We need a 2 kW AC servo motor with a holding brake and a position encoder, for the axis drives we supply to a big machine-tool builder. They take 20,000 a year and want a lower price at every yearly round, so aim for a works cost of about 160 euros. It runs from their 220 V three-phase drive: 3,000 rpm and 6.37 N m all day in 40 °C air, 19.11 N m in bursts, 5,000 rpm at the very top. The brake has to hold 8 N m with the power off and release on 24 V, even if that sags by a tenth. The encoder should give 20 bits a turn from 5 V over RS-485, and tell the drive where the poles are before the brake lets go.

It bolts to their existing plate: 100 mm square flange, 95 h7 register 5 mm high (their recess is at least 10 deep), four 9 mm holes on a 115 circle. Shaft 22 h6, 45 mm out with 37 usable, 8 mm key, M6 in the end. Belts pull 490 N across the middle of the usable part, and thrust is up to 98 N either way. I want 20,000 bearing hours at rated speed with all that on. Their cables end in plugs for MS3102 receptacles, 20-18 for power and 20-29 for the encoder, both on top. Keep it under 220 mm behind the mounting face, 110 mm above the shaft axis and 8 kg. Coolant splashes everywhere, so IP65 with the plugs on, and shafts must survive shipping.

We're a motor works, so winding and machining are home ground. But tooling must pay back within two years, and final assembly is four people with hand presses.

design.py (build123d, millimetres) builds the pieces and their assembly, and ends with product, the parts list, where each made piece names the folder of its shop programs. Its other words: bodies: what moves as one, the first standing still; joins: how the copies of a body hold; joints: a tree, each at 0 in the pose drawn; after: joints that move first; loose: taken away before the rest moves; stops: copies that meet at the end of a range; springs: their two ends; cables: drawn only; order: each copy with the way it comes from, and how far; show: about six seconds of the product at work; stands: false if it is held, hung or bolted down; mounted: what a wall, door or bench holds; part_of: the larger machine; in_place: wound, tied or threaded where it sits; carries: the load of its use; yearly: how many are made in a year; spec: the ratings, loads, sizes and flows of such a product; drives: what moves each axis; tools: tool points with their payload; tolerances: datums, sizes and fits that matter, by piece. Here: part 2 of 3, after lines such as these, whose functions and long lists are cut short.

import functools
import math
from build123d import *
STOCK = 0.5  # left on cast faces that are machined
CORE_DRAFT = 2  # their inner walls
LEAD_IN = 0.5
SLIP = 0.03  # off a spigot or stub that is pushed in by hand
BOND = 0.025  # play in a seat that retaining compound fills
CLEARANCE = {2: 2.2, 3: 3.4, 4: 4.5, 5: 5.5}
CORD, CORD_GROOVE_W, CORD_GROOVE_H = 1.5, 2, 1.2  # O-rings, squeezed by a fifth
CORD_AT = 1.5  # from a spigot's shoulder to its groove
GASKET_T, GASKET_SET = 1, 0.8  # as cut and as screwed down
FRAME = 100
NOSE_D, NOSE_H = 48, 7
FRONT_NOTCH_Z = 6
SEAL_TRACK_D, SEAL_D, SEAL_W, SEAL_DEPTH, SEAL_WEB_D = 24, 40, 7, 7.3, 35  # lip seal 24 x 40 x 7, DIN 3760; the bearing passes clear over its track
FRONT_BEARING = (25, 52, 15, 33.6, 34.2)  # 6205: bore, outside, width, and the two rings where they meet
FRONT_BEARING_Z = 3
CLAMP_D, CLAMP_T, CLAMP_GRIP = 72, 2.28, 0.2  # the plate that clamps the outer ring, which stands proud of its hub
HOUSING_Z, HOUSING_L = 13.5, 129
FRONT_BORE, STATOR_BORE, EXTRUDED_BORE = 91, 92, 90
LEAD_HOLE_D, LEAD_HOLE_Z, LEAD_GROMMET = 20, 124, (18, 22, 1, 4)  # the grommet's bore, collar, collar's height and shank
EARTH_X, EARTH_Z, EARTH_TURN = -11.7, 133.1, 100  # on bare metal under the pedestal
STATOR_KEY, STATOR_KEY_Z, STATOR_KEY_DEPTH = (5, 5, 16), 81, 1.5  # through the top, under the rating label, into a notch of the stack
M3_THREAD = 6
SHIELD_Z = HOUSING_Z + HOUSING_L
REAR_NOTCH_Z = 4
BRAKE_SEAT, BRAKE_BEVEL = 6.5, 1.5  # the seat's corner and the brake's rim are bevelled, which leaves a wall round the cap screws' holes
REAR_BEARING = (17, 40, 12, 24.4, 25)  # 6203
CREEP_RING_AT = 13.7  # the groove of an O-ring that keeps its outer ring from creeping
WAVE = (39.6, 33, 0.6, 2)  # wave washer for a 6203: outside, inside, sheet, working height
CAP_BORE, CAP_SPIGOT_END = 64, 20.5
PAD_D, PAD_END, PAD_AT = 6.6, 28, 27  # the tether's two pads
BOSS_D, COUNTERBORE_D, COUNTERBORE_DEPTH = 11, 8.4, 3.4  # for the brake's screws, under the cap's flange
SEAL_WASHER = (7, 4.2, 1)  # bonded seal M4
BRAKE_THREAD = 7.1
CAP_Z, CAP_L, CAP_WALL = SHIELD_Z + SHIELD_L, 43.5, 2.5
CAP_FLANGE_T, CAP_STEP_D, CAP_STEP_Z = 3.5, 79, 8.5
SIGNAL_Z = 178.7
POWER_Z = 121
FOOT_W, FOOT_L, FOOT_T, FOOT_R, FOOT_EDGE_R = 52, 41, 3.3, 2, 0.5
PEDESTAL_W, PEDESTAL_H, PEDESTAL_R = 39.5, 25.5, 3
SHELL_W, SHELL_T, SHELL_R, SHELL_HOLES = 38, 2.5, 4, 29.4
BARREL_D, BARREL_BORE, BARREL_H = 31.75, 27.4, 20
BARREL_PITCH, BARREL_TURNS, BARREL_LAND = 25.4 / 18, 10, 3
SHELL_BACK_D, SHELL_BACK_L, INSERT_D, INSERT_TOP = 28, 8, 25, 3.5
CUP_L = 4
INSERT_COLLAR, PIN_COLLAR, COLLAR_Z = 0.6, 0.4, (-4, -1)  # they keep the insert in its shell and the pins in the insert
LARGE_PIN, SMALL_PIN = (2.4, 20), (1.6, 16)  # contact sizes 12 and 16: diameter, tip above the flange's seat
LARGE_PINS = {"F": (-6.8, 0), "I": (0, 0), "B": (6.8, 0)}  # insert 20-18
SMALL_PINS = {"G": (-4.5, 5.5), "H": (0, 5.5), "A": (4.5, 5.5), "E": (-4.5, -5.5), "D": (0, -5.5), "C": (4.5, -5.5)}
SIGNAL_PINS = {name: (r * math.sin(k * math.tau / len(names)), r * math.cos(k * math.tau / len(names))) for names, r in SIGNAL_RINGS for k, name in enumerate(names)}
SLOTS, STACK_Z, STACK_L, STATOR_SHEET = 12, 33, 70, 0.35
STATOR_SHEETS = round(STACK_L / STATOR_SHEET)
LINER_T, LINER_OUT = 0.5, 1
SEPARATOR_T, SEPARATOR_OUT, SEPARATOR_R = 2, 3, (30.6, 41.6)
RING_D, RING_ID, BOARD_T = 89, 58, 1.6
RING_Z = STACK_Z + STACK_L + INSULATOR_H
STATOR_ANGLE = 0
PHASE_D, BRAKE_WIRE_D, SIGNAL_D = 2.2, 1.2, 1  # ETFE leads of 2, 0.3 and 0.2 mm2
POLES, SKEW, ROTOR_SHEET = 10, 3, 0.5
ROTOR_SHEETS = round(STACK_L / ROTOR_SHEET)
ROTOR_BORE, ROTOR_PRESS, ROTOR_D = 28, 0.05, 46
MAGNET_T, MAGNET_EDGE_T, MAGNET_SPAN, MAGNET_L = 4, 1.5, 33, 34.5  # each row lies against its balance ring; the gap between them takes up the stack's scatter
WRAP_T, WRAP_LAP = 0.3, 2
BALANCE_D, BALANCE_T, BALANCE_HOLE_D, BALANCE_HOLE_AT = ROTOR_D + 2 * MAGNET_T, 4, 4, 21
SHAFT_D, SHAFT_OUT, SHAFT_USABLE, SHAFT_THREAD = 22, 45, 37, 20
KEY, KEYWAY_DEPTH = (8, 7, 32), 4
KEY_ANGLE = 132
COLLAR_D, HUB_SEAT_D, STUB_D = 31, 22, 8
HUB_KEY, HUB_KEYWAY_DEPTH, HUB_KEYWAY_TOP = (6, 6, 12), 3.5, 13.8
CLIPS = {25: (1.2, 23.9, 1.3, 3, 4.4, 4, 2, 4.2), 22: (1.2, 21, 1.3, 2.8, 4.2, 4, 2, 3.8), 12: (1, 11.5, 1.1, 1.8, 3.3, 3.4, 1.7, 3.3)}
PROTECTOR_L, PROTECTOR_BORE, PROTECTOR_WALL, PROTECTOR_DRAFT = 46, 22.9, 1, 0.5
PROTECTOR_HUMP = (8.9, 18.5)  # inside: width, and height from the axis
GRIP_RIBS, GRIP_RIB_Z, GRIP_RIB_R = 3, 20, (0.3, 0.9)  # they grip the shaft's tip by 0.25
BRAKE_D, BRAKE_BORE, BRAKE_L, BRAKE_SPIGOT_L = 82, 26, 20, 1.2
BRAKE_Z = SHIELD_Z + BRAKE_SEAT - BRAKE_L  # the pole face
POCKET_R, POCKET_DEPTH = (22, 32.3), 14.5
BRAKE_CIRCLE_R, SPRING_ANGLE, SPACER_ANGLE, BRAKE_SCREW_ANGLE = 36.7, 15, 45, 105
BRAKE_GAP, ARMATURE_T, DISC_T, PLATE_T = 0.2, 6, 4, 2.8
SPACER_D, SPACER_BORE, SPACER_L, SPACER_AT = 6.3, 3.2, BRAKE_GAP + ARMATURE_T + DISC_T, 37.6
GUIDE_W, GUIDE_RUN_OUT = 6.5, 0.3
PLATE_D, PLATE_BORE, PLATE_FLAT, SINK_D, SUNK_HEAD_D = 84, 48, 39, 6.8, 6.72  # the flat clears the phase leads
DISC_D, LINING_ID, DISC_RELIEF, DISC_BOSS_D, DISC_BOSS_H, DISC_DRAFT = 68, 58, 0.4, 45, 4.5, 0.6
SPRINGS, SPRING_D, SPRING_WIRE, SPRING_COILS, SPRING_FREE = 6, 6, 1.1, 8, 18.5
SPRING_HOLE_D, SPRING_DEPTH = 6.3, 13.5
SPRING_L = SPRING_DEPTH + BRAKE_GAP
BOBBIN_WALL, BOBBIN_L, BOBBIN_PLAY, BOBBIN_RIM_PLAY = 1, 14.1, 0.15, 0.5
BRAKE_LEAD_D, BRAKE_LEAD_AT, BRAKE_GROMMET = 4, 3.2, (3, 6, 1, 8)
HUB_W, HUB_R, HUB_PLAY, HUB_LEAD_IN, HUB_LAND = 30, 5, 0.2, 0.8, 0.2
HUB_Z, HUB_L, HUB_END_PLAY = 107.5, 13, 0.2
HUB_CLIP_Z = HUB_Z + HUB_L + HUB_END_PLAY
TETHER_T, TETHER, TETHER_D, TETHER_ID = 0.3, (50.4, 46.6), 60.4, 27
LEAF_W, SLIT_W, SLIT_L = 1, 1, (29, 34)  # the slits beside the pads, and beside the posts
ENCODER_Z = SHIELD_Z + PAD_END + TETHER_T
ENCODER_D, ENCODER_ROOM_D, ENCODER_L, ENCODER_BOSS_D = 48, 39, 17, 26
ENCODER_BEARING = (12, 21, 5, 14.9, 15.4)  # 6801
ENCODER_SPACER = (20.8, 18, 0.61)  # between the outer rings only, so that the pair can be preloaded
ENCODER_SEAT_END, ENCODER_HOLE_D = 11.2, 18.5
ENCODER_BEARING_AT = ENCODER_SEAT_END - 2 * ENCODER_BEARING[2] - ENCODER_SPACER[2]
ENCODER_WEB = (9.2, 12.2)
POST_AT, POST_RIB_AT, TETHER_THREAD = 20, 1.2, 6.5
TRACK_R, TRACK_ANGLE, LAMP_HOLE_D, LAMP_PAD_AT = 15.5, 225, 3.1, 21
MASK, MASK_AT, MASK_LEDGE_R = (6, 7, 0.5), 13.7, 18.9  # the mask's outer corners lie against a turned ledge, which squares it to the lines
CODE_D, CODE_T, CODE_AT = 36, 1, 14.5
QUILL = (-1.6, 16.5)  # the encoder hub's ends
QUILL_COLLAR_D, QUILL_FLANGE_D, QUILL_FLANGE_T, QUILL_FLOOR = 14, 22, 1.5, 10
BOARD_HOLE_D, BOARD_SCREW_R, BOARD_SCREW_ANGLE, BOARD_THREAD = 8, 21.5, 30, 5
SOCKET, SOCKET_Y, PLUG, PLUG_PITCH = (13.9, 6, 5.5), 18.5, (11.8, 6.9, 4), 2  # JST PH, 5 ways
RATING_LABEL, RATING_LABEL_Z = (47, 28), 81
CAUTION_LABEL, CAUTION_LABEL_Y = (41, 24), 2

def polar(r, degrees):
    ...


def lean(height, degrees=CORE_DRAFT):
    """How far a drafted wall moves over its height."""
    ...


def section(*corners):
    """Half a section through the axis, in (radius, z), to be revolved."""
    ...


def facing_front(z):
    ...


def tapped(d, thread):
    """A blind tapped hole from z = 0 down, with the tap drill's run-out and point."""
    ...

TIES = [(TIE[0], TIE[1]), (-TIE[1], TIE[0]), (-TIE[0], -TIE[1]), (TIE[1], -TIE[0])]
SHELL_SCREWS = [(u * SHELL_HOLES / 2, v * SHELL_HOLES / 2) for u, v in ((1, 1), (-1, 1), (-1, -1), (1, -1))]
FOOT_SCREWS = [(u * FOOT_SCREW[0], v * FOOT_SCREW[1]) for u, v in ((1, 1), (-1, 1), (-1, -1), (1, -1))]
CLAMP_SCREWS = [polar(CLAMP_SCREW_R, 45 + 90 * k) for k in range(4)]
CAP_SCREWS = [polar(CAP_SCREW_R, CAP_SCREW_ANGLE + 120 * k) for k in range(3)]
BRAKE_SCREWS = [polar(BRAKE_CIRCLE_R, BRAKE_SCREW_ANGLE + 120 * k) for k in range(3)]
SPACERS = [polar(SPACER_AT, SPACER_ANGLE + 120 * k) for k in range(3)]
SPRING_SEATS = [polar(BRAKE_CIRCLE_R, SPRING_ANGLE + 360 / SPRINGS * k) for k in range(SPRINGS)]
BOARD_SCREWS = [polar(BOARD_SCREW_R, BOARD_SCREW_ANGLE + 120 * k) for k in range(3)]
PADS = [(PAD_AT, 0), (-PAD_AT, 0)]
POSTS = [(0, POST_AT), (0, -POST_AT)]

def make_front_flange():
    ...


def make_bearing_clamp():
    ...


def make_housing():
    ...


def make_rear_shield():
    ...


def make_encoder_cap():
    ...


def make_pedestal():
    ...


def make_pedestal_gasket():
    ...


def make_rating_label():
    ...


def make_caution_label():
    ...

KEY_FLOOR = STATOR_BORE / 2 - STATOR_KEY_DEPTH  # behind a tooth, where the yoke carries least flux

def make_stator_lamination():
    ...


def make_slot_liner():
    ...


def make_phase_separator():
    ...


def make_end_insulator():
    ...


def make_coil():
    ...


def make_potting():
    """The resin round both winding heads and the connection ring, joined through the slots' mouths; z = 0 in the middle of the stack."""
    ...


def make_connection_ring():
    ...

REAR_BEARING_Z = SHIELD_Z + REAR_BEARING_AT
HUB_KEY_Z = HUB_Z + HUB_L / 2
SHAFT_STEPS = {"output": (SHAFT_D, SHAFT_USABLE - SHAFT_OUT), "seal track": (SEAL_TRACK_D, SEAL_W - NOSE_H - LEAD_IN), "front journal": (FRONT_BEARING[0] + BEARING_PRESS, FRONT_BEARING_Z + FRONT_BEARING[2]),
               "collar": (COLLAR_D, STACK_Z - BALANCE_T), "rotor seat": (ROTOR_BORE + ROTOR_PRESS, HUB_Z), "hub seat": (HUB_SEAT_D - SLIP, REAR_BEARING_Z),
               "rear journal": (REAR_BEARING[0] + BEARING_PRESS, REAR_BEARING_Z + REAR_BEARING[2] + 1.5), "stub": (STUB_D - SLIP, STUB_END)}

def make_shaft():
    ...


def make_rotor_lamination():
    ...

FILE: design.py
def make_magnet():
    inner, edge = ROTOR_D / 2, ROTOR_D / 2 + MAGNET_EDGE_T
    with BuildPart() as magnet:
        with BuildSketch():
            with BuildLine():
                ThreePointArc(polar(inner, -MAGNET_SPAN / 2), (inner, 0), polar(inner, MAGNET_SPAN / 2))
                Line(polar(inner, MAGNET_SPAN / 2), polar(edge, MAGNET_SPAN / 2))
                ThreePointArc(polar(edge, MAGNET_SPAN / 2), (inner + MAGNET_T, 0), polar(edge, -MAGNET_SPAN / 2))
                Line(polar(edge, -MAGNET_SPAN / 2), polar(inner, -MAGNET_SPAN / 2))
            make_face()
        extrude(amount=MAGNET_L)
    return magnet.part


def make_tube(outside, inside, length):
    with BuildPart() as tube:
        with BuildSketch():
            Circle(outside / 2)
            Circle(inside / 2, mode=Mode.SUBTRACT)
        extrude(amount=length)
    return tube.part


def make_rotor_wrap():
    return make_tube(BALANCE_D + 2 * WRAP_T, BALANCE_D + SLIP, STACK_L + 2 * WRAP_LAP)


def make_balance_ring():
    with BuildPart() as ring:
        add(make_tube(BALANCE_D, ROTOR_BORE, BALANCE_T))
        with PolarLocations(BALANCE_HOLE_AT, POLES):
            Hole(BALANCE_HOLE_D / 2)  # they take the balancing putty
    return ring.part


def protector_form(wall):
    """The protector's room, or with its wall the outside."""
    r, length = PROTECTOR_BORE / 2 + wall, PROTECTOR_L - PROTECTOR_WALL + wall
    with BuildPart() as form:
        Cone(r, r - lean(length, PROTECTOR_DRAFT), length, align=(Align.CENTER, Align.CENTER, Align.MIN))
        with BuildSketch():
            RectangleRounded(PROTECTOR_HUMP[1] + wall, PROTECTOR_HUMP[0] + 2 * wall, 0.6 + wall / 2, align=(Align.MIN, Align.CENTER))
        extrude(amount=length, taper=PROTECTOR_DRAFT)
    return form.part


def make_shaft_protector():
    """Its ribs grip the shaft's end; the hump covers the key."""
    with BuildPart() as room:
        add(protector_form(0))
        with Locations((0, 0, GRIP_RIB_Z)):
            with PolarLocations(PROTECTOR_BORE / 2, GRIP_RIBS, 180):
                Cone(*GRIP_RIB_R, PROTECTOR_L - PROTECTOR_WALL - GRIP_RIB_Z, align=(Align.CENTER, Align.CENTER, Align.MIN), mode=Mode.SUBTRACT)
    with BuildPart() as protector:
        add(protector_form(PROTECTOR_WALL))
        add(room.part, mode=Mode.SUBTRACT)
    return protector.part


# ================================================================ brake

BRAKE_SPIGOT_D = REAR_BEARING[1] - 2 * SLIP
BRAKE_BACK = [(BRAKE_SPIGOT_D / 2 - 0.3, BRAKE_L + BRAKE_SPIGOT_L), (BRAKE_SPIGOT_D / 2, BRAKE_L + BRAKE_SPIGOT_L - 0.3), (BRAKE_SPIGOT_D / 2, BRAKE_L),
              (BRAKE_D / 2 - BRAKE_BEVEL, BRAKE_L), (BRAKE_D / 2, BRAKE_L - BRAKE_BEVEL)]


def make_brake_body():
    with BuildPart() as body:
        revolve(section((BRAKE_BORE / 2, 0), (POCKET_R[0], 0), (POCKET_R[0], POCKET_DEPTH), (POCKET_R[1], POCKET_DEPTH), (POCKET_R[1], 0), (BRAKE_D / 2, 0),
                        *BRAKE_BACK[::-1], (BRAKE_BORE / 2, BRAKE_L + BRAKE_SPIGOT_L)), Axis.Z)
        with Locations(*SPRING_SEATS):
            Cylinder(SPRING_HOLE_D / 2, 2 * SPRING_DEPTH, mode=Mode.SUBTRACT)
        with Locations(*[(x, y, BRAKE_L) for x, y in BRAKE_SCREWS]):
            add(tapped(4, BRAKE_THREAD), mode=Mode.SUBTRACT)
        with Locations(*[Pos(x, y) * Rot(180, 0, 0) for x, y in SPACERS]):
            add(tapped(3, M3_THREAD), mode=Mode.SUBTRACT)
        with Locations(Location((0, BRAKE_D / 2, BRAKE_LEAD_AT), (-90, 0, 0))):
            Hole(BRAKE_LEAD_D / 2, BRAKE_D / 2 - POCKET_R[1] + 1)
    return body.part


BOBBIN_R = (POCKET_R[0] + BOBBIN_PLAY, POCKET_R[1] - BOBBIN_RIM_PLAY)
COIL_RIM_R = BOBBIN_R[1] - 0.2


def make_brake_bobbin():
    core, w = BOBBIN_R[0] + BOBBIN_WALL, BOBBIN_WALL
    with BuildPart() as bobbin:
        revolve(section((BOBBIN_R[0] + lean(BOBBIN_L, 0.6), 0), (BOBBIN_R[1], 0), (BOBBIN_R[1], w - 0.15), (core, w, 0.4), (core, BOBBIN_L - w, 0.4), (BOBBIN_R[1], BOBBIN_L - w + 0.15), (BOBBIN_R[1], BOBBIN_L),
                        (BOBBIN_R[0], BOBBIN_L)), Axis.Z)
    return bobbin.part


def make_brake_coil():
    core, length = BOBBIN_R[0] + BOBBIN_WALL, BOBBIN_L - 2 * BOBBIN_WALL
    with BuildPart() as coil:  # drawn as one body
        revolve(section((core, 0, 0.4), (COIL_RIM_R, 0), (COIL_RIM_R, length), (core, length, 0.4)), Axis.Z)
    return coil.part


def make_brake_armature():
    """Three open notches slide on the spacers."""
    with BuildPart() as armature:
        with BuildSketch():
            Circle(PLATE_D / 2)
            with PolarLocations(SPACER_AT - GUIDE_RUN_OUT + GUIDE_W / 2, 3, SPACER_ANGLE):
                SlotCenterToCenter(GUIDE_W, GUIDE_W, mode=Mode.SUBTRACT)
            Circle(BRAKE_BORE / 2, mode=Mode.SUBTRACT)
        extrude(amount=ARMATURE_T)
    return armature.part


def make_brake_plate():
    with BuildPart() as plate:
        add(make_tube(PLATE_D, PLATE_BORE, PLATE_T))
        split(bisect_by=Plane.XZ.offset(-PLATE_FLAT), keep=Keep.TOP)
        with Locations(*[Pos(x, y) * Rot(180, 0, 0) for x, y in SPACERS]):
            CounterSinkHole(CLEARANCE[3] / 2, SINK_D / 2, PLATE_T, 90)
    return plate.part


def make_brake_spacer():
    return make_tube(SPACER_D, SPACER_BORE, SPACER_L)


def make_brake_spring():
    return make_tube(SPRING_D, SPRING_D - 2 * SPRING_WIRE, SPRING_L)


def friction_disc_blank(skim):
    """Only the outer ring rubs; a boss lengthens the square hole toward the rotor."""
    boss, lining, rim = DISC_BOSS_D / 2, LINING_ID / 2, DISC_D / 2
    with BuildPart() as disc:
        revolve(section((0, -DISC_BOSS_H), (boss - 0.5, -DISC_BOSS_H), (boss, DISC_RELIEF), (lining - DISC_RELIEF, DISC_RELIEF), (lining + skim, -skim), (rim, -skim),
                        (rim, DISC_T + skim), (lining + skim, DISC_T + skim), (lining - DISC_RELIEF, DISC_T - DISC_RELIEF), (0, DISC_T - DISC_RELIEF)), Axis.Z)
        with BuildSketch(Plane.XY.offset(-DISC_BOSS_H)):
            mouth = HUB_W + HUB_PLAY + 2 * lean(DISC_BOSS_H, DISC_DRAFT)
            RectangleRounded(mouth, mouth, HUB_R, rotation=45)
        extrude(amount=DISC_BOSS_H + DISC_T, taper=DISC_DRAFT, mode=Mode.SUBTRACT)
        chamfer(disc.faces().sort_by(Axis.Z)[0].inner_wires()[0].edges(), LEAD_IN)
    return disc.part


def make_friction_disc():
    return friction_disc_blank(0)


def hub_bore(d):
    with BuildSketch() as bore:
        Circle(d / 2)
        Rectangle(HUB_KEYWAY_TOP, HUB_KEY[0], align=(Align.MIN, Align.CENTER))
    return bore.sketch


def brake_hub_blank():
    """Both ends lead into the friction disc and onto the shaft; each bevel ends in a land, which spares the punch a feather edge."""
    with BuildPart() as square:
        with BuildSketch(Plane.XY.offset(HUB_LEAD_IN)):
            RectangleRounded(HUB_W, HUB_W, HUB_R, rotation=45)
        extrude(amount=HUB_L - 2 * HUB_LEAD_IN)
        with BuildSketch(facing_front(HUB_LEAD_IN), Plane.XY.offset(HUB_L - HUB_LEAD_IN)):
            RectangleRounded(HUB_W - 2 * HUB_LAND, HUB_W - 2 * HUB_LAND, HUB_R - HUB_LAND, rotation=45)
        extrude(amount=HUB_LEAD_IN, taper=45)
        with Locations(Pos(0, 0, HUB_L), Rot(180, 0, 0)):
            Cone(HUB_SEAT_D / 2 + HUB_LAND, HUB_SEAT_D / 2 + HUB_LAND + LEAD_IN, LEAD_IN, align=(Align.CENTER, Align.CENTER, Align.MAX), mode=Mode.SUBTRACT)
    return square.part


def make_brake_hub():
    with BuildPart() as hub:
        add(brake_hub_blank())
        extrude(hub_bore(HUB_SEAT_D), HUB_L, mode=Mode.SUBTRACT)
    return hub.part


# ================================================================ encoder

ENCODER_SEAT_R = (ENCODER_BEARING[1] + BOND) / 2
ENCODER_SEAT = [(ENCODER_SEAT_R + 0.3, 0), (ENCODER_SEAT_R, 0.3), (ENCODER_SEAT_R, ENCODER_SEAT_END), (ENCODER_HOLE_D / 2, ENCODER_SEAT_END), (ENCODER_HOLE_D / 2, ENCODER_WEB[1])]
MASK_SEAT = [(MASK_LEDGE_R, MASK_AT + 2 * STOCK), (MASK_LEDGE_R, MASK_AT), (QUILL_FLANGE_D / 2, MASK_AT)]
LAMP = polar(TRACK_R, TRACK_ANGLE)


@functools.cache
def encoder_body_casting():
    front, back = ENCODER_WEB
    bore_r, end = ENCODER_BEARING[1] / 2 - STOCK, ENCODER_L + STOCK
    with BuildPart() as casting:
        revolve(section((bore_r + 0.2, -STOCK), (ENCODER_BOSS_D / 2, -STOCK), (ENCODER_BOSS_D / 2 + lean(front), front, 0.8), (ENCODER_D / 2 - lean(end - front), front), (ENCODER_D / 2, end),
                        (ENCODER_ROOM_D / 2, end), (ENCODER_ROOM_D / 2 - lean(end - back, 4), back, 0.8), (ENCODER_HOLE_D / 2 - STOCK, back), (ENCODER_HOLE_D / 2 - STOCK + 0.1, ENCODER_SEAT_END - STOCK),
                        (bore_r - 0.3, ENCODER_SEAT_END - STOCK)), Axis.Z)
        with BuildSketch(facing_front(front + 1)):
            with Locations(*POSTS):
                Circle(PAD_D / 2 + 0.3)
        extrude(amount=front + 1 + STOCK, taper=CORE_DRAFT)  # posts for the tether
        with BuildSketch(facing_front(front + 1)):
            with GridLocations(0, POST_AT + ENCODER_BOSS_D / 2 - 1, 1, 2):
                Rectangle(3, POST_AT - ENCODER_BOSS_D / 2 + 1)
        extrude(amount=front + 1 - POST_RIB_AT, taper=CORE_DRAFT)  # ribs tie them to the bearing boss, clear of the tether
        with BuildSketch(Plane.XY.offset(back - 0.5)):
            with PolarLocations(TRACK_R + 1, 1, TRACK_ANGLE):
                Rectangle(MASK[0] + 3, MASK[1] + 2)
        extrude(amount=MASK_AT + STOCK - back + 0.5, taper=5)  # pad for the mask
    return casting.part


def make_encoder_body():
    with BuildPart() as body:
        add(encoder_body_casting())
        split(bisect_by=Plane.XY, keep=Keep.TOP)
        split(bisect_by=Plane.XY.offset(ENCODER_L), keep=Keep.BOTTOM)
        revolve(section((0, 0), *ENCODER_SEAT, (0, ENCODER_WEB[1])), Axis.Z, mode=Mode.SUBTRACT)
        revolve(section(*MASK_SEAT, (MASK_SEAT[-1][0], MASK_SEAT[0][1])), Axis.Z, mode=Mode.SUBTRACT)
        with Locations(LAMP):
            Hole(LAMP_HOLE_D / 2)
        with Locations(*[Pos(x, y) * Rot(180, 0, 0) for x, y in POSTS]):
            add(tapped(3, TETHER_THREAD), mode=Mode.SUBTRACT)
        with Locations(*[(x, y, ENCODER_L) for x, y in BOARD_SCREWS]):
            add(tapped(2, BOARD_THREAD), mode=Mode.SUBTRACT)
    return body.part


QUILL_R = (ENCODER_BEARING[0] - BOND) / 2
QUILL_FRONT = [(QUILL_R - 0.3, QUILL[0]), (QUILL_R, QUILL[0] + 0.3), (QUILL_R, ENCODER_SEAT_END), (QUILL_COLLAR_D / 2, ENCODER_SEAT_END), (QUILL_COLLAR_D / 2, CODE_AT - QUILL_FLANGE_T),
               (QUILL_FLANGE_D / 2, CODE_AT - QUILL_FLANGE_T)]
QUILL_BACK = [((ENCODER_BEARING[0] - SLIP) / 2 - 0.3, QUILL[1]), ((ENCODER_BEARING[0] - SLIP) / 2, QUILL[1] - 0.3), ((ENCODER_BEARING[0] - SLIP) / 2, CODE_AT), (QUILL_FLANGE_D / 2, CODE_AT)]
QUILL_BORE = [(STUB_D / 2 + 0.3, QUILL[0]), (STUB_D / 2, QUILL[0] + 0.3), (STUB_D / 2, QUILL_FLOOR), (CLEARANCE[3] / 2, QUILL_FLOOR)]


def make_encoder_hub():
    root, width = CLIPS[12][1] / 2, CLIPS[12][2]
    with BuildPart() as hub:
        revolve(section(*QUILL_FRONT, *QUILL_BACK[::-1], (CLEARANCE[3] / 2, QUILL[1]), *QUILL_BORE[::-1]), Axis.Z)
        revolve(section((root, ENCODER_BEARING_AT), (root + 1, ENCODER_BEARING_AT), (root + 1, ENCODER_BEARING_AT - width), (root, ENCODER_BEARING_AT - width)), Axis.Z, mode=Mode.SUBTRACT)
    return hub.part


def tether_slit(edge, eye, length):
    """It frees a leaf along the edge at x = edge, and runs round the eye that hangs in the leaf's middle."""
    with BuildSketch() as slit:
        with Locations((eye, 0)):
            Circle(PAD_D / 2 + SLIT_W)
        split(bisect_by=Plane.YZ.offset(edge - LEAF_W), keep=Keep.BOTTOM)
        with Locations((edge - LEAF_W - SLIT_W / 2, 0)):
            SlotOverall(length, SLIT_W, rotation=90)
        with Locations((eye, 0)):
            Circle(PAD_D / 2, mode=Mode.SUBTRACT)
        fillet([v for v in slit.vertices() if 0.1 < abs(v.Y) < PAD_D], 0.3)
    return slit.sketch


def make_encoder_tether():
    """Four leaves, two to the shield's pads and two across them to the encoder's posts: about 100 N/mm across the shaft, 2000 N m/rad against turning."""
    with BuildPart() as tether:
        with BuildSketch() as flat:
            Rectangle(*TETHER)
            Circle(TETHER_D / 2, mode=Mode.INTERSECT)
            with Locations(*PADS):
                Circle(PAD_D / 2)
            fillet([v for v in flat.vertices() if abs(v.Y) > 1], 1)
            for turn, width, eye, length in zip((0, 90), TETHER, (PAD_AT, POST_AT), SLIT_L):
                slit = tether_slit(width / 2, eye, length)
                with PolarLocations(0, 2, turn):
                    add(slit, mode=Mode.SUBTRACT)
            Circle(TETHER_ID / 2, mode=Mode.SUBTRACT)
            with Locations(*PADS, *POSTS):
                Circle(CLEARANCE[3] / 2, mode=Mode.SUBTRACT)
        extrude(amount=TETHER_T)
    return tether.part


def make_encoder_spacer():
    return make_tube(*ENCODER_SPACER)


def make_encoder_board():
    with BuildPart() as board:
        with BuildSketch():
            Circle(ENCODER_D / 2)
            Circle(BOARD_HOLE_D / 2, mode=Mode.SUBTRACT)
            with Locations(*BOARD_SCREWS):
                Circle(CLEARANCE[2] / 2, mode=Mode.SUBTRACT)
        extrude(amount=BOARD_T)
    return board.part


def make_code_disc():
    return make_tube(CODE_D, ENCODER_BEARING[0], CODE_T)


def make_mask():
    with BuildPart() as mask:
        Box(*MASK, align=(Align.CENTER, Align.CENTER, Align.MIN))
    return mask.part


def make_lamp():
    with BuildPart() as lamp:
        revolve(section((0, 0), (1.9, 0), (1.9, 1), (1.5, 1), (1.5, 5.16, 1.45), (0, 5.16)), Axis.Z)
        with GridLocations(0, 2.5, 1, 2):
            Box(0.5, 0.5, 4, align=(Align.CENTER, Align.CENTER, Align.MAX))
    return lamp.part


def make_socket():
    with BuildPart() as socket:
        Box(*SOCKET, align=(Align.CENTER, Align.CENTER, Align.MIN))
        with Locations((0, 1, SOCKET[2] / 2)):
            Box(PLUG[0] + 0.1, SOCKET[1], PLUG[2] + 0.1, mode=Mode.SUBTRACT)
            with Locations((0, 0, PLUG[2] / 2)):
                Box(4.2, SOCKET[1], 2, mode=Mode.SUBTRACT)  # keyway
    return socket.part


def make_plug():
    with BuildPart() as plug:
        Box(*PLUG, align=(Align.CENTER, Align.MIN, Align.CENTER))
        with Locations((0, 0, PLUG[2] / 2)):
            Box(4, PLUG[1], 1.2, align=(Align.CENTER, Align.MIN, Align.CENTER))  # key
    return plug.part


# ================================================================ bought parts

def collared(d, collar, bottom, top):
    """The side of a round part of a receptacle, from its bottom up."""
    return [(d / 2, bottom), (d / 2, COLLAR_Z[0]), (d / 2 + collar, COLLAR_Z[0]), (d / 2 + collar, COLLAR_Z[1]), (d / 2, COLLAR_Z[1]), (d / 2, top)]


INSERT_SIDE = collared(INSERT_D, INSERT_COLLAR, -SHELL_BACK_L, INSERT_TOP)


def make_shell():
    top, r = SHELL_T + BARREL_H, BARREL_D / 2
    crests = [top - BARREL_LAND - k * BARREL_PITCH for k in range(BARREL_TURNS)]
    thread = [p for z in crests for p in ((r, z), (r - 0.6, z - 0.4 * BARREL_PITCH), (r, z - 0.8 * BARREL_PITCH))]
    with BuildPart() as shell:
        with BuildSketch():
            RectangleRounded(SHELL_W, SHELL_W, SHELL_R)
            Circle(BARREL_BORE / 2 + 0.1, mode=Mode.SUBTRACT)
            with Locations(*SHELL_SCREWS):
                Circle(3.2 / 2, mode=Mode.SUBTRACT)
        extrude(amount=SHELL_T)
        fillet(shell.faces().sort_by(Axis.Z)[-1].outer_wire().edges(), 0.5)
        revolve(section((SHELL_BACK_D / 2, -SHELL_BACK_L), (SHELL_BACK_D / 2, 1), (r + 1.2, 1), (r + 1.2, SHELL_T), (r, SHELL_T, 1), *thread[::-1], (r, top, 1),
                        (BARREL_BORE / 2 + 0.3, top), (BARREL_BORE / 2, top - 0.3), (BARREL_BORE / 2, INSERT_TOP), *INSERT_SIDE[::-1]), Axis.Z)
        with BuildSketch(Plane.XY.offset(INSERT_TOP)):
            with Locations((0, BARREL_BORE / 2)):
                RectangleRounded(2.2, 3, 0.8)
        extrude(amount=top - INSERT_TOP - 1.5)  # polarising key
    return shell.part


def make_pin(d, tip):
    *side, corner = collared(d, PIN_COLLAR, -SHELL_BACK_L - CUP_L, tip)
    with BuildPart() as pin:
        revolve(section((0, side[0][1]), *side, (*corner, 0.45 * d), (0, tip)), Axis.Z)
    return pin.part


def make_insert(*groups):
    with BuildPart() as insert:
        revolve(section((0, -SHELL_BACK_L), *INSERT_SIDE, (0, INSERT_TOP)), Axis.Z)
        for size, places in groups:
            pin = make_pin(*size)
            with Locations(*places.values()):
                add(pin, mode=Mode.SUBTRACT)
    return insert.part


def make_receptacle_gasket():
    with BuildPart() as gasket:
        with BuildSketch():
            RectangleRounded(SHELL_W, SHELL_W, SHELL_R)
            Circle(SHELL_BACK_D / 2 + 0.3, mode=Mode.SUBTRACT)
            with Locations(*SHELL_SCREWS):
                Circle(CLEARANCE[3] / 2, mode=Mode.SUBTRACT)
        extrude(amount=GASKET_T)
    return gasket.part


def ball_row(bearing, play=0):
    """The room that the balls sweep."""
    bore, outside, width = bearing[:3]
    with BuildPart() as row:
        with Locations((0, 0, width / 2)):
            Torus((bore + outside) / 4, (outside - bore) / 7 + play)
    return row.part


def make_inner_ring(bearing):
    with BuildPart() as ring:
        add(make_tube(bearing[3], bearing[0], bearing[2]))
        add(ball_row(bearing, 0.15), mode=Mode.SUBTRACT)  # raceway
    return ring.part


def make_outer_ring(bearing):
    with BuildPart() as ring:
        add(make_tube(bearing[1], bearing[4], bearing[2]))
        chamfer(ring.edges().filter_by(GeomType.CIRCLE).group_by(SortBy.RADIUS)[-1], 0.3)
        add(ball_row(bearing))
    return ring.part


def make_cap_screw(d, length):
    """ISO 4762."""
    head, key = {2: (3.8, 1.5), 3: (5.5, 2.5), 4: (7, 3), 5: (8.5, 4)}[d]
    with BuildPart() as screw:
        revolve(section((0, -length), (0.38 * d, -length), (d / 2, 0.12 * d - length), (d / 2, 0), (head / 2, 0), (head / 2, 0.9 * d), (head / 2 - 0.09 * d, d), (0, d)), Axis.Z)
        with BuildSketch(Plane.XY.offset(d)):
            RegularPolygon(key / 2, 6, major_radius=False)
        extrude(amount=-0.55 * d, mode=Mode.SUBTRACT)
    return screw.part


def make_button_screw(d, length):
    """ISO 7380."""
    head, high, key = 1.9 * d, 0.55 * d, {3: 2, 4: 2.5}[d]
    with BuildPart() as screw:
        revolve(section((0, -length), (0.38 * d, -length), (d / 2, 0.12 * d - length), (d / 2, 0), (head / 2, 0), (head / 2, 0.3 * d, 0.23 * d), (0.43 * d, high), (0, high)), Axis.Z)
        with BuildSketch(Plane.XY.offset(high)):
            RegularPolygon(key / 2, 6, major_radius=False)
        extrude(amount=-d / 3, mode=Mode.SUBTRACT)
    return screw.part


def make_countersunk_screw(length):
    """ISO 10642 M3."""
    with BuildPart() as screw:
        revolve(section((0, -length), (1.2, -length), (1.5, 0.3 - length), (1.5, 1.5 - SUNK_HEAD_D / 2), (SUNK_HEAD_D / 2, 0), (0, 0)), Axis.Z)
        with BuildSketch():
            RegularPolygon(1, 6, major_radius=False)
        extrude(amount=-1.3, mode=Mode.SUBTRACT)
    return screw.part


def make_key(width, height, length):
    """DIN 6885 A."""
    with BuildPart() as key:
        with BuildSketch():
            SlotOverall(length, width)
        extrude(amount=height)
        chamfer(key.edges().filter_by(Plane.XY), 0.3)
    return key.part


def make_grommet(hole, bore, collar, high, shank):
    with BuildPart() as grommet:
        revolve(section((bore / 2, -shank), (hole / 2, -shank), (hole / 2, 0), (collar / 2, 0), (collar / 2, high, 0.5), (bore / 2, high)), Axis.Z)
    return grommet.part


LOCK_WASHER_D, LOCK_WASHER_T = 7, 1.2  # DIN 7980 M4, pressed flat


def make_lock_washer():
    with BuildPart() as washer:
        add(make_tube(LOCK_WASHER_D, LOCK_WASHER_D - 2 * LOCK_WASHER_T, LOCK_WASHER_T))
        with Locations(Location((LOCK_WASHER_D / 2, 0, LOCK_WASHER_T / 2), (30, 0, 0))):
            Box(LOCK_WASHER_D / 2, 0.25, 4 * LOCK_WASHER_T, mode=Mode.SUBTRACT)
    return washer.part


def make_o_ring(bore):
    with BuildPart() as ring:
        Torus((bore + CORD) / 2, CORD / 2)
    return ring.part


def make_shaft_clip(size):
    t, groove, _, back, lug, wide, hole, gap = CLIPS[size]
    inner, across = groove / 2, (gap + wide) / 2
    with BuildPart() as ring:
        with BuildSketch() as flat:
            with Locations((0, 0.2 * back)):
                Circle(inner + 0.8 * back)
            with GridLocations(2 * across, 0, 2, 1):
                with Locations((0, -0.6 * inner)):
                    Rectangle(wide, inner + lug, align=(Align.CENTER, Align.MAX))
            Circle(inner + lug, mode=Mode.INTERSECT)
            Circle(inner, mode=Mode.SUBTRACT)
            Rectangle(gap, inner + 2 * lug, align=(Align.CENTER, Align.MAX), mode=Mode.SUBTRACT)
            with Locations(*[(u * across, -math.sqrt((inner + lug - hole) ** 2 - across**2)) for u in (1, -1)]):
                Circle(hole / 2, mode=Mode.SUBTRACT)
        extrude(amount=t)
    return ring.part


def make_wave_washer():
    outside, inside, t, high = WAVE
    rims = [Edge.make_spline([(*polar(d / 2, a), (high - t) / 2 * (1 + math.cos(math.radians(3 * a)))) for a in range(0, 360, 10)], periodic=True) for d in (inside, outside)]
    with BuildPart() as washer:
        extrude(Face.make_surface_from_curves(*rims), amount=t, dir=(0, 0, 1))
    return washer.part


def make_oil_seal():
    """Its closed back lies at z = 0, toward the bearing; the sprung lip faces the oil and water outside."""
    r, w = SEAL_TRACK_D / 2, SEAL_W
    h = SEAL_D / 2 - r
    case = [(0.93, 0), (1, 0.1), (1, 0.9), (0.93, 1), (0.76, 1), (0.72, 0.95), (0.72, 0.28)]
    lips = [(0.3, 0.28), (0.25, 0.42), (0.3, 0.56), (0.41, 0.62), (0.41, 0.7), (0.3, 0.76), (0.36, 0.8), (0.36, 0.88), (0.3, 0.95), (0.23, 0.95), (0, 0.72), (0.205, 0.28), (0.22, 0)]
    with BuildPart() as seal:
        revolve(section(*[(r + a * h, b * w) for a, b in case], *[(r + a * w, b * w) for a, b in lips]), Axis.Z)
    return seal.part


TAG_T, TAG_RING_D, TAG_BEND, TAG_TAIL, TAG_W, TAG_ANGLE = 0.3, 7, 5.5, 8.5, 3.5, 45  # solder tag M4


def make_earth_tag():
    eye = TAG_TAIL - TAG_W / 2
    with BuildPart() as tag:
        with BuildSketch():
            Circle(TAG_RING_D / 2)
            Rectangle(TAG_BEND + 0.1, TAG_W, align=(Align.MIN, Align.CENTER))
            Circle(4.3 / 2, mode=Mode.SUBTRACT)
        with BuildSketch(Plane(Location((TAG_BEND, 0, 0), (0, -TAG_ANGLE, 0)))):
            Rectangle(eye, TAG_W, align=(Align.MIN, Align.CENTER))
            with Locations((eye, 0)):
                Circle(TAG_W / 2)
                Circle(0.8, mode=Mode.SUBTRACT)
        extrude(amount=TAG_T)
    return tag.part


# ================================================================ assembly

MOTOR = Location((0, 0, FRAME / 2), (90, 0, 0))
FLIP = Rot(180, 0, 0)


def fixed(z, x=0, y=0, turn=0):
    return MOTOR * Location((x, y, z), (0, 0, turn))


def turning(z, turn=0):
    return fixed(z, turn=KEY_ANGLE + turn)


def upright(z, y, x=0):
    """On top of the motor: z up, y toward the shaft's tip."""
    return MOTOR * Location((x, y, z), (-90, 0, 0))


PEDESTAL_Y = FRAME / 2
POWER_Y, SIGNAL_Y = PEDESTAL_Y + PEDESTAL_H + GASKET_SET, FRAME / 2 + GASKET_SET
POWER, SIGNAL = upright(POWER_Z, POWER_Y), upright(SIGNAL_Z, SIGNAL_Y)
STACK_MID = STACK_Z + STACK_L / 2
TEETH = [STATOR_ANGLE + 360 / SLOTS * k for k in range(SLOTS)]
ARMATURE_Z = BRAKE_Z - BRAKE_GAP - ARMATURE_T
PLATE_Z = BRAKE_Z - SPACER_L - PLATE_T
BOBBIN_Z = BRAKE_Z + POCKET_DEPTH - BOBBIN_L
BOARD_Z = ENCODER_Z + ENCODER_L
PLUG_Y, PLUG_Z = SOCKET_Y + 1 - SOCKET[1] / 2, BOARD_Z + BOARD_T + SOCKET[2] / 2
LAMP_Z = ENCODER_Z + ENCODER_WEB[0] - 1
EARTH = upright(EARTH_Z, FRAME / 2, EARTH_X)
KEYED = Rot(0, 90, 0)

if __name__ == "__main__":
    stator_lamination, rotor_lamination, magnet, coil = make_stator_lamination(), make_rotor_lamination(), make_magnet(), make_coil()
    liner, separator, insulator, balance_ring = make_slot_liner(), make_phase_separator(), make_end_insulator(), make_balance_ring()
    spring, spacer, shell, gasket = make_brake_spring(), make_brake_spacer(), make_shell(), make_receptacle_gasket()
    large_pin, small_pin = make_pin(*LARGE_PIN), make_pin(*SMALL_PIN)
    small_inner, small_outer = make_inner_ring(ENCODER_BEARING), make_outer_ring(ENCODER_BEARING)
    m5x16, m3x8, m2x6, seal_washer = make_cap_screw(5, 16), make_cap_screw(3, 8), make_cap_screw(2, 6), make_tube(*SEAL_WASHER)
    button, brake_screw, countersunk = make_button_screw(3, 6), make_button_screw(4, 10), make_countersunk_screw(18)

    encoder_bearings = [ENCODER_Z + ENCODER_BEARING_AT, ENCODER_Z + ENCODER_SEAT_END - ENCODER_BEARING[2]]
    assembly = Compound(children=[
        fixed(HOUSING_Z) * make_housing(),  # Housing-1
        fixed(0) * make_front_flange(),  # Front flange-1
        fixed(SHIELD_Z) * make_rear_shield(),  # Rear shield-1
        fixed(CAP_Z) * make_encoder_cap(),  # Encoder cap-1
        upright(POWER_Z, PEDESTAL_Y) * make_pedestal(),  # Pedestal-1
        upright(POWER_Z, PEDESTAL_Y + GASKET_SET - GASKET_T) * make_pedestal_gasket(),  # Pedestal gasket-1
        *[fixed(FRONT_NOTCH_Z, x, y) * FLIP * m5x16 for x, y in TIES],  # Shield screw, thread lock
        *[fixed(SHIELD_Z + REAR_NOTCH_Z, x, y) * m5x16 for x, y in TIES],  # Shield screw, thread lock
        *[fixed(CAP_Z + CAP_FLANGE_T, x, y) * m3x8 for x, y in CAP_SCREWS],  # Cap screw, thread lock
        *[upright(POWER_Z, PEDESTAL_Y + FOOT_T) * Pos(x, y) * m3x8 for x, y in FOOT_SCREWS],  # Pedestal screw, thread lock
        *[seat * Pos(x, y, SHELL_T) * m3x8 for seat in (POWER, SIGNAL) for x, y in SHELL_SCREWS],  # Receptacle screw, thread lock
        fixed(HOUSING_Z + CORD_AT + CORD_GROOVE_W / 2) * make_o_ring(FRONT_BORE - 2 * CORD),  # Flange O-ring-1
        fixed(SHIELD_Z - CORD_AT - CORD_GROOVE_W / 2) * make_o_ring(STATOR_BORE - 2 * CORD),  # Shield O-ring-1
        fixed(CAP_Z + CORD_AT + CORD_GROOVE_W / 2) * make_o_ring(CAP_BORE - 2 * CORD),  # Cap O-ring-1
        fixed(SEAL_W - NOSE_H) * FLIP * make_oil_seal(),  # Oil seal-1
        upright(RATING_LABEL_Z, FRAME / 2) * make_rating_label(),  # Rating label-1
        fixed(CAP_Z + CAP_L, 0, CAUTION_LABEL_Y) * make_caution_label(),  # Caution label-1

        *[fixed(STACK_Z + k * STATOR_SHEET, turn=STATOR_ANGLE) * stator_lamination for k in range(STATOR_SHEETS)],  # Stator lamination
        *[fixed(STACK_Z - LINER_OUT, turn=a + 180 / SLOTS) * liner for a in TEETH],  # Slot liner
        fixed(STACK_Z, turn=STATOR_ANGLE) * FLIP * insulator,  # End insulator-1
        fixed(STACK_Z + STACK_L, turn=STATOR_ANGLE) * insulator,  # End insulator-2
        *[fixed(STACK_MID, turn=a) * coil for a in TEETH],  # Stator coil
        *[fixed(STACK_MID, turn=a + 180 / SLOTS) * Pos(sum(SEPARATOR_R) / 2, SEPARATOR_T / 2) * Rot(90, 0, 90) * separator for a in TEETH],  # Phase separator
        fixed(STACK_MID, turn=STATOR_ANGLE) * make_potting(),  # Stator potting-1
        upright(STATOR_KEY_Z, KEY_FLOOR) * Rot(0, 0, 90) * make_key(*STATOR_KEY),  # Stator key-1
        fixed(RING_Z) * make_connection_ring(),  # Connection ring-1

        turning(0) * make_shaft(),  # Shaft-1
        *[turning(STACK_Z + k * ROTOR_SHEET, SKEW * (2 * k // ROTOR_SHEETS)) * rotor_lamination for k in range(ROTOR_SHEETS)],  # Rotor lamination
        *[turning(STACK_Z + row * (STACK_L - MAGNET_L), SKEW * row + 360 / POLES * k) * magnet for row in range(2) for k in range(POLES)],  # Rotor magnet
        *[turning(z) * balance_ring for z in (STACK_Z - BALANCE_T, STACK_Z + STACK_L)],  # Balance ring
        turning(STACK_Z - WRAP_LAP) * make_rotor_wrap(),  # Rotor wrap-1
        turning(KEY[2] / 2 - SHAFT_OUT) * Pos(SHAFT_D / 2 - KEYWAY_DEPTH) * KEYED * make_key(*KEY),  # Shaft key-1
        turning(SHAFT_USABLE - SHAFT_OUT) * FLIP * make_shaft_protector(),  # Shaft protector-1
        turning(FRONT_BEARING_Z) * make_inner_ring(FRONT_BEARING),  # Front bearing inner ring-1
        fixed(FRONT_BEARING_Z) * make_outer_ring(FRONT_BEARING),  # Front bearing outer ring-1
        fixed(FRONT_BEARING_Z + FRONT_BEARING[2]) * make_bearing_clamp(),  # Bearing clamp-1
        *[fixed(FRONT_BEARING_Z + FRONT_BEARING[2] + CLAMP_T, x, y) * m3x8 for x, y in CLAMP_SCREWS],  # Clamp screw, thread lock
        turning(FRONT_BEARING_Z - CLIPS[25][0]) * make_shaft_clip(25),  # Bearing circlip-1
        turning(REAR_BEARING_Z) * make_inner_ring(REAR_BEARING),  # Rear bearing inner ring-1
        fixed(REAR_BEARING_Z) * make_outer_ring(REAR_BEARING),  # Rear bearing outer ring-1
        fixed(REAR_BEARING_Z + REAR_BEARING[2]) * make_wave_washer(),  # Wave washer-1
        fixed(SHIELD_Z + CREEP_RING_AT + CORD_GROOVE_W / 2) * make_o_ring(REAR_BEARING[1]),  # Bearing O-ring-1

        turning(HUB_Z) * make_brake_hub(),  # Brake hub-1
        turning(HUB_KEY_Z) * Pos(HUB_SEAT_D / 2 - HUB_KEYWAY_DEPTH) * KEYED * make_key(*HUB_KEY),  # Hub key-1
        turning(HUB_CLIP_Z, 45) * make_shaft_clip(HUB_SEAT_D),  # Hub circlip-1
        turning(PLATE_Z + PLATE_T) * make_friction_disc(),  # Friction disc-1
        fixed(BRAKE_Z) * make_brake_body(),  # Brake body-1
        fixed(BOBBIN_Z) * make_brake_bobbin(),  # Brake bobbin-1
        fixed(BOBBIN_Z + BOBBIN_WALL) * make_brake_coil(),  # Brake coil-1
        upright(BRAKE_Z + BRAKE_LEAD_AT, BRAKE_D / 2) * make_grommet(BRAKE_LEAD_D, *BRAKE_GROMMET),  # Brake grommet-1
        fixed(ARMATURE_Z) * make_brake_armature(),  # Brake armature-1
        fixed(PLATE_Z) * make_brake_plate(),  # Brake plate-1
        *[fixed(BRAKE_Z - BRAKE_GAP, x, y) * spring for x, y in SPRING_SEATS],  # Brake spring
        *[fixed(BRAKE_Z - SPACER_L, x, y) * spacer for x, y in SPACERS],  # Brake spacer
        *[fixed(PLATE_Z + (SINK_D - SUNK_HEAD_D) / 2, x, y) * FLIP * countersunk for x, y in SPACERS],  # Plate screw, thread lock
        *[fixed(CAP_Z - COUNTERBORE_DEPTH, x, y) * seal_washer for x, y in BRAKE_SCREWS],  # Sealing washer
        *[fixed(CAP_Z - COUNTERBORE_DEPTH + SEAL_WASHER[2], x, y) * brake_screw for x, y in BRAKE_SCREWS],  # Brake screw, thread lock

        fixed(ENCODER_Z) * make_encoder_body(),  # Encoder body-1
        turning(ENCODER_Z) * make_encoder_hub(),  # Encoder hub-1
        *[turning(z) * small_inner for z in encoder_bearings],  # Encoder bearing inner ring
        *[fixed(z) * small_outer for z in encoder_bearings],  # Encoder bearing outer ring
        fixed(encoder_bearings[0] + ENCODER_BEARING[2]) * make_encoder_spacer(),  # Encoder spacer-1
        turning(encoder_bearings[0] - CLIPS[12][0]) * make_shaft_clip(12),  # Encoder circlip-1
        turning(ENCODER_Z + CODE_AT) * make_code_disc(),  # Code disc-1
        turning(ENCODER_Z + QUILL[1]) * make_cap_screw(3, 12),  # Encoder screw, thread lock-1
        fixed(ENCODER_Z + MASK_AT, *LAMP, TRACK_ANGLE) * make_mask(),  # Encoder mask-1
        fixed(LAMP_Z, *LAMP, TRACK_ANGLE) * make_lamp(),  # Encoder LED-1
        fixed(BOARD_Z) * make_encoder_board(),  # Encoder board-1
        *[fixed(BOARD_Z + BOARD_T, x, y) * m2x6 for x, y in BOARD_SCREWS],  # Board screw, thread lock
        fixed(BOARD_Z + BOARD_T, 0, SOCKET_Y) * make_socket(),  # Encoder socket-1
        fixed(PLUG_Z, 0, PLUG_Y) * make_plug(),  # Encoder plug-1
        fixed(ENCODER_Z - TETHER_T) * make_encoder_tether(),  # Encoder tether-1
        *[fixed(ENCODER_Z - TETHER_T, x, y) * FLIP * button for x, y in POSTS],  # Tether screw, thread lock
        *[fixed(ENCODER_Z, x, y) * button for x, y in PADS],  # Tether screw, thread lock

        upright(LEAD_HOLE_Z, FRAME / 2) * make_grommet(LEAD_HOLE_D, *LEAD_GROMMET),  # Lead grommet-1
        EARTH * Rot(0, 0, EARTH_TURN) * make_earth_tag(),  # Earth tag-1
        EARTH * Pos(0, 0, TAG_T) * make_lock_washer(),  # Earth washer-1
        EARTH * Pos(0, 0, TAG_T + LOCK_WASHER_T) * make_cap_screw(4, 6),  # Earth screw-1
        *[seat * Pos(0, 0, -GASKET_T) * gasket for seat in (POWER, SIGNAL)],  # Receptacle gasket
        POWER * shell,  # Power receptacle shell-1
        POWER * make_insert((LARGE_PIN, LARGE_PINS), (SMALL_PIN, SMALL_PINS)),  # Power receptacle insert-1
        *[POWER * Pos(*at) * large_pin for at in LARGE_PINS.values()],  # Power receptacle large pin
        *[POWER * Pos(*at) * small_pin for at in SMALL_PINS.values()],  # Power receptacle small pin
        SIGNAL * shell,  # Encoder receptacle shell-1
        SIGNAL * make_insert((SMALL_PIN, SIGNAL_PINS)),  # Encoder receptacle insert-1
        *[SIGNAL * Pos(*at) * small_pin for at in SIGNAL_PINS.values()],  # Encoder receptacle pin
    ])


# ================================================================ product

BACK, FRONT, UP, DOWN, LEFT, RIGHT = [0, -1, 0], [0, 1, 0], [0, 0, 1], [0, 0, -1], [-1, 0, 0], [1, 0, 0]


def world(x, y, z):
    return [round(x, 2), round(-z, 2), round(y + FRAME / 2, 2)]


def heading(x, y, z=0):
    return [round(x, 4), round(-z, 4), round(y, 4)]


def copies(name, count, first=1):
    return [f"{name}-{k}" for k in range(first, first + count)]


def put(names, way, travel):
    return {"put": [names] if isinstance(names, str) else names, "from": way, "travel": travel}


def made(folder, material, finish, **more):
    return {"folder": folder, "material": material, "finish": finish, **more}


def bought(name, material, finish, **more):
    return {"bought": name, "material": material, "finish": finish, **more}


def screw(name):
    return {"bought": name, "finish": "blackened steel"}


def held(datums, *features):
    """What a piece's drawing holds closer than the general class; datums are (x, z)."""
    return {"general": "ISO 2768-mK", "datums": [[x, 0, z] for x, z in datums], "features": list(features)}


def fit(d, z, size, **more):
    return {"at": [-d / 2, 0, z], "size": size, **more}


def level(x, z, within):
    return {"at": [x, 0, z], "place": within}


def cord_root(bore, face, way):
    return fit(bore - 2 * CORD_GROOVE_H, face + way * (CORD_AT + CORD_GROOVE_W / 2), "h9")


def shaft_fit(step, size, **more):
    d, end = SHAFT_STEPS[step]
    return fit(d, end - 4, size, **more)


def lead(d, colour, *points):
    return {"d": d, "finish": f"{colour} plastic", "through": [["frame", at, way] for at, way in points]}


def under(z, *points):
    """Points (x, y, distance behind z, direction) of a lead below a receptacle."""
    return [(world(x, y, z + w), way) for x, y, w, way in points]


STATOR_STACK, ROTOR_STACK = copies("Stator lamination", STATOR_SHEETS), copies("Rotor lamination", ROTOR_SHEETS)
COILS, LINERS, SEPARATORS, MAGNETS = copies("Stator coil", SLOTS), copies("Slot liner", SLOTS), copies("Phase separator", SLOTS), copies("Rotor magnet", 2 * POLES)
POWER_RECEPTACLE = ["Power receptacle shell-1", "Power receptacle insert-1", *copies("Power receptacle large pin", 3), *copies("Power receptacle small pin", 6)]
SIGNAL_RECEPTACLE = ["Encoder receptacle shell-1", "Encoder receptacle insert-1", *copies("Encoder receptacle pin", 17)]
POWER_UNIT, SIGNAL_UNIT = "receptacle MS3102A20-18P, 9 pins, 500 V, 23 A", "receptacle MS3102A20-29P, 17 pins, 500 V, 13 A"
BLACK, SHELL_GREY = "#1d1d1f paint", "#38383c paint"
OUTWARD = polar(1, TRACK_ANGLE)
SHAFT_MIDDLE = world(0, 0, SHAFT_USABLE / 2 - SHAFT_OUT)

# Each lead lies in a service loop, so that a receptacle lifts 20 mm for soldering and the cap slides back off the plug
BEND, BRAKE_BEND, SIGNAL_BEND = LARGE_PINS["B"][0], 3 * BRAKE_WIRE_D, 3 * SIGNAL_D
POWER_CUPS, SIGNAL_CUPS = (y - SHELL_BACK_L - CUP_L for y in (POWER_Y, SIGNAL_Y))
UPPER, MIDDLE, LOWER = (POWER_CUPS - BEND - k * (PHASE_D + 0.1) for k in range(3))  # the levels of the loops in the pedestal
EARTH_BEND, BRAKE_LOOP_X, SIGNAL_FOLD = 7.3, 10, -11.6


def phase_lead(colour, pad, *loop):
    """From its loop through the grommet to its pad on the connection ring."""
    return lead(PHASE_D, colour, *under(POWER_Z, *loop, (pad[0], (loop[-1][1] + pad[1]) / 2, 0, DOWN), (*pad, RING_Z + BOARD_T - POWER_Z, FRONT)))


def half_turn(side, out, home):
    """The loop of an outer pin's lead, across to the other side."""
    x = side * BEND
    return (x, POWER_CUPS, 0, DOWN), (x, UPPER, x, out), (0, UPPER, 2 * x, LEFT if side > 0 else RIGHT), (-x, UPPER, x, home)


def earth_lead():
    """Round the phase leads to the eye of the tag."""
    (x, y), (run, rise) = SMALL_PINS["E"], polar(TAG_TAIL - TAG_W / 2, TAG_ANGLE)
    eye, turn, far = polar(TAG_BEND + run, EARTH_TURN), x + BEND, -y - 2 * EARTH_BEND
    end = EARTH_X + eye[0]
    return lead(PHASE_D, "#9acd32", *under(POWER_Z, (x, POWER_CUPS, -y, DOWN), (x, LOWER + BEND, -y, DOWN), (turn, LOWER, -y, RIGHT), (turn + EARTH_BEND, LOWER, -y - EARTH_BEND, FRONT), (turn, LOWER, far, LEFT),
                                           (end + EARTH_BEND, LOWER, far, LEFT), (end, FRAME / 2 + rise, far + EARTH_BEND, BACK), (end, FRAME / 2 + rise, EARTH_Z - POWER_Z - eye[1], BACK)))


def brake_lead(pin, side, out, home):
    """Round the pins above the phase leads, then down through both grommets to the coil."""
    (x, y), high, hole = SMALL_PINS[pin], POWER_CUPS - BRAKE_BEND, BRAKE_Z + BRAKE_LEAD_AT - POWER_Z
    loop, wide, apart = side * BRAKE_LOOP_X, side * (BRAKE_LOOP_X + BRAKE_BEND), side * (BRAKE_WIRE_D + 0.2) / 2
    return lead(BRAKE_WIRE_D, "blue", *under(POWER_Z, (x, POWER_CUPS, -y, DOWN), (x + side * BRAKE_BEND, high, -y, out), (loop, high, -y, out), (wide, high, BRAKE_BEND - y, BACK), (wide, high, hole - BRAKE_BEND, BACK),
                                             (loop, high, hole, home), (apart + side * BRAKE_BEND, high, hole, home), (apart, high - BRAKE_BEND, hole, DOWN), (apart, COIL_RIM_R, hole, DOWN)))


def signal_lead(pin, colour, way):
    """Folded forward under the receptacle, then back to its way of the plug."""
    (x, y), r, end, plug = SIGNAL_PINS[pin], SIGNAL_BEND, (way - 2) * PLUG_PITCH, PLUG_Z - SIGNAL_Z
    straight = [(x, SIGNAL_CUPS - r, SIGNAL_FOLD, FRONT)] * (-y - r > SIGNAL_FOLD + 0.5)
    return lead(SIGNAL_D, colour, *under(SIGNAL_Z, (x, SIGNAL_CUPS, -y, DOWN), (x, SIGNAL_CUPS - r, -y - r, FRONT), *straight, (x, SIGNAL_CUPS - 2 * r, SIGNAL_FOLD - r, DOWN),
                                         (x, SIGNAL_CUPS - 3 * r, SIGNAL_FOLD, BACK), (end, SIGNAL_CUPS - 3 * r, plug - r, BACK), (end, SIGNAL_CUPS - 4 * r, plug, DOWN), (end, PLUG_Y + PLUG[1], plug, DOWN)))


def lamp_lead(side, colour):
    """From a leg of the LED, round the encoder's wall, to its pad on the board."""
    spot = lambda r, z: world(r * OUTWARD[0] - side * 1.25 * OUTWARD[1], r * OUTWARD[1] + side * 1.25 * OUTWARD[0], z)
    wall, pad, top = ENCODER_D / 2 + 1.8, LAMP_PAD_AT, BOARD_Z + BOARD_T
    return lead(0.6, colour, (spot(TRACK_R, LAMP_Z - 3.7), heading(*OUTWARD)), (spot(wall - 4, LAMP_Z - 3.7), heading(*OUTWARD)), (spot(wall, LAMP_Z + 0.3), BACK), (spot(wall, top), BACK),
                (spot((wall + pad) / 2, top + (wall - pad) / 2), heading(-OUTWARD[0], -OUTWARD[1])), (spot(pad, top), FRONT))


product = {
    "name": "AC servo motor 2 kW, 100 mm frame, with holding brake and encoder",
    "yearly": 20000,
    "pieces": {
        "Housing": made("housing", "aluminium 6063-T6", BLACK),
        "Front flange": made("front_flange", "aluminium A380", BLACK),
        "Bearing clamp": made("bearing_clamp", "steel DC01", "zinc steel"),
        "Rear shield": made("rear_shield", "aluminium A380", BLACK),
        "Encoder cap": made("encoder_cap", "aluminium A380", BLACK),
        "Pedestal": made("pedestal", "aluminium A380", BLACK),
        "Pedestal gasket": made("pedestal_gasket", "rubber NBR", "black rubber"),
        "Rating label": made("rating_label", "PET", "#e4e4e2 plastic"),
        "Caution label": made("caution_label", "PET", "#e4e4e2 plastic"),
        "Stator lamination": made("stator_lamination", "electrical steel M270-35A", "grey steel"),
        "Slot liner": made("slot_liner", "PET", "#efe8d0 plastic"),
        "Phase separator": made("phase_separator", "PET", "#efe8d0 plastic"),
        "End insulator": made("end_insulator", "PBT-GF30 V0", "#e8e0c8 plastic"),
        "Connection ring": made("connection_ring", "FR4", "green"),
        "Shaft": made("shaft", "steel C45", "bright steel"),
        "Rotor lamination": made("rotor_lamination", "electrical steel M400-50A", "grey steel"),
        "Balance ring": made("balance_ring", "sintered stainless steel", "stainless steel"),
        "Shaft protector": made("shaft_protector", "LDPE", "#2db5f0 plastic", flexible=True),
        "Brake hub": made("brake_hub", "sintered steel", "grey steel"),
        "Friction disc": made("friction_disc", "bakelite", "#5a4632 plastic"),  # a phenolic friction compound
        "Brake body": made("brake_body", "sintered steel", "grey steel"),  # of pure iron powder
        "Brake bobbin": made("brake_bobbin", "PBT-GF30 V0", "#e8e0c8 plastic"),
        "Brake armature": made("brake_armature", "mild steel S235", "bright steel"),
        "Brake plate": made("brake_plate", "mild steel S235", "bright steel"),
        "Brake spring": made("brake_spring", "spring steel", "bright steel"),
        "Brake spacer": made("brake_spacer", "stainless steel 303", "stainless steel"),
        "Encoder body": made("encoder_body", "aluminium A380", "aluminium"),
        "Encoder hub": made("encoder_hub", "brass C360", "brass"),
        "Encoder spacer": made("encoder_spacer", "stainless steel 304", "stainless steel"),
        "Encoder tether": made("encoder_tether", "stainless spring steel 301", "stainless steel"),
        "Encoder board": made("encoder_board", "FR4", "green"),
        "Stator coil": bought("enamelled copper wire 1.0 mm, class H, 38 turns", "copper", "copper", grams=47),  # bought as wire, and needle-wound on its tooth
        "Stator potting": bought("epoxy potting resin, class F", "epoxy resin", "#d9d4c7 plastic"),
        "Rotor magnet": bought("arc magnet NdFeB N45SH, 4 x 14 x 34.5, nickel plated", "NdFeB", "nickel", grams=11.3),
        "Rotor wrap": bought("glass fibre banding tape with epoxy", "glass fibre epoxy", "#c9b978 plastic", grams=7),
        "Brake coil": bought("enamelled copper wire 0.315 mm, 815 turns, 24 V 18.7 W", "copper", "copper", grams=98),
        "Brake grommet": bought("silicone grommet for a 4 mm hole, bore 3", "silicone", "black rubber"),
        "Lead grommet": bought("silicone grommet for a 20 mm hole, bore 18", "silicone", "black rubber"),
        "Code disc": bought("glass code disc 36 x 12 x 1, 2048 lines, index and U V W commutation tracks for 10 poles", "glass", "clear", grams=2.3),
        "Encoder mask": bought("glass reticle 6 x 7 x 0.5, with windows for lines, index and U V W", "glass", "clear", grams=0.05),
        "Encoder LED": {"bought": "LED 3", "finish": "clear"},  # a collimated infrared encoder LED, 850 nm, rated for 125 C
        "Encoder socket": bought("JST PH socket S5B-PH-SM4-TB, 5 ways, 2 A", "PA6", "white plastic", grams=0.5),
        "Encoder plug": bought("JST PH plug PHR-5 with contacts, 2 A", "PA6", "white plastic", grams=0.3),
        "Power receptacle shell": bought(POWER_UNIT, "aluminium", SHELL_GREY),
        "Power receptacle insert": bought(POWER_UNIT, "bakelite", "black plastic"),
        "Power receptacle large pin": bought(POWER_UNIT, "brass", "silver"),
        "Power receptacle small pin": bought(POWER_UNIT, "brass", "silver"),
        "Encoder receptacle shell": bought(SIGNAL_UNIT, "aluminium", SHELL_GREY),
        "Encoder receptacle insert": bought(SIGNAL_UNIT, "bakelite", "black plastic"),
        "Encoder receptacle pin": bought(SIGNAL_UNIT, "brass", "silver"),
        "Receptacle gasket": bought("flange gasket for MS3102 shell size 20", "rubber NBR", "black rubber"),
        "Front bearing inner ring": {"bought": "BEARING 6205"},  # each bearing is shielded and greased for life, and drawn as its two rings, the balls as one with the outer
        "Front bearing outer ring": {"bought": "BEARING 6205"},
        "Rear bearing inner ring": {"bought": "BEARING 6203"},
        "Rear bearing outer ring": {"bought": "BEARING 6203"},
        "Encoder bearing inner ring": {"bought": "BEARING 6801"},
        "Encoder bearing outer ring": {"bought": "BEARING 6801"},
        "Oil seal": bought("rotary shaft seal 24 x 40 x 7, type A, fkm, stainless spring", "rubber FKM", "black rubber", grams=12.2),
        "Flange O-ring": {"bought": "ORING 88x1.5"},
        "Shield O-ring": {"bought": "ORING 89x1.5"},
        "Cap O-ring": {"bought": "ORING 61x1.5"},
        "Bearing O-ring": {"bought": "ORING 40x1.5"},
        "Sealing washer": bought("bonded seal washer M4, 4.2 x 7 x 1, steel with nbr lip", "zinc steel", "zinc steel", grams=0.15),
        "Wave washer": bought("wave spring washer for bearing 6203, 39.6 x 33 x 0.6, free 3.4, 170 N at 2", "spring steel", "bright steel", grams=1.8, flexible=True),
        "Bearing circlip": bought("shaft circlip DIN 471 25 x 1.2, groove 23.9 x 1.3", "spring steel", "blackened spring steel", grams=1.8),
        "Hub circlip": bought("shaft circlip DIN 471 22 x 1.2, groove 21 x 1.3", "spring steel", "blackened spring steel", grams=1.5),
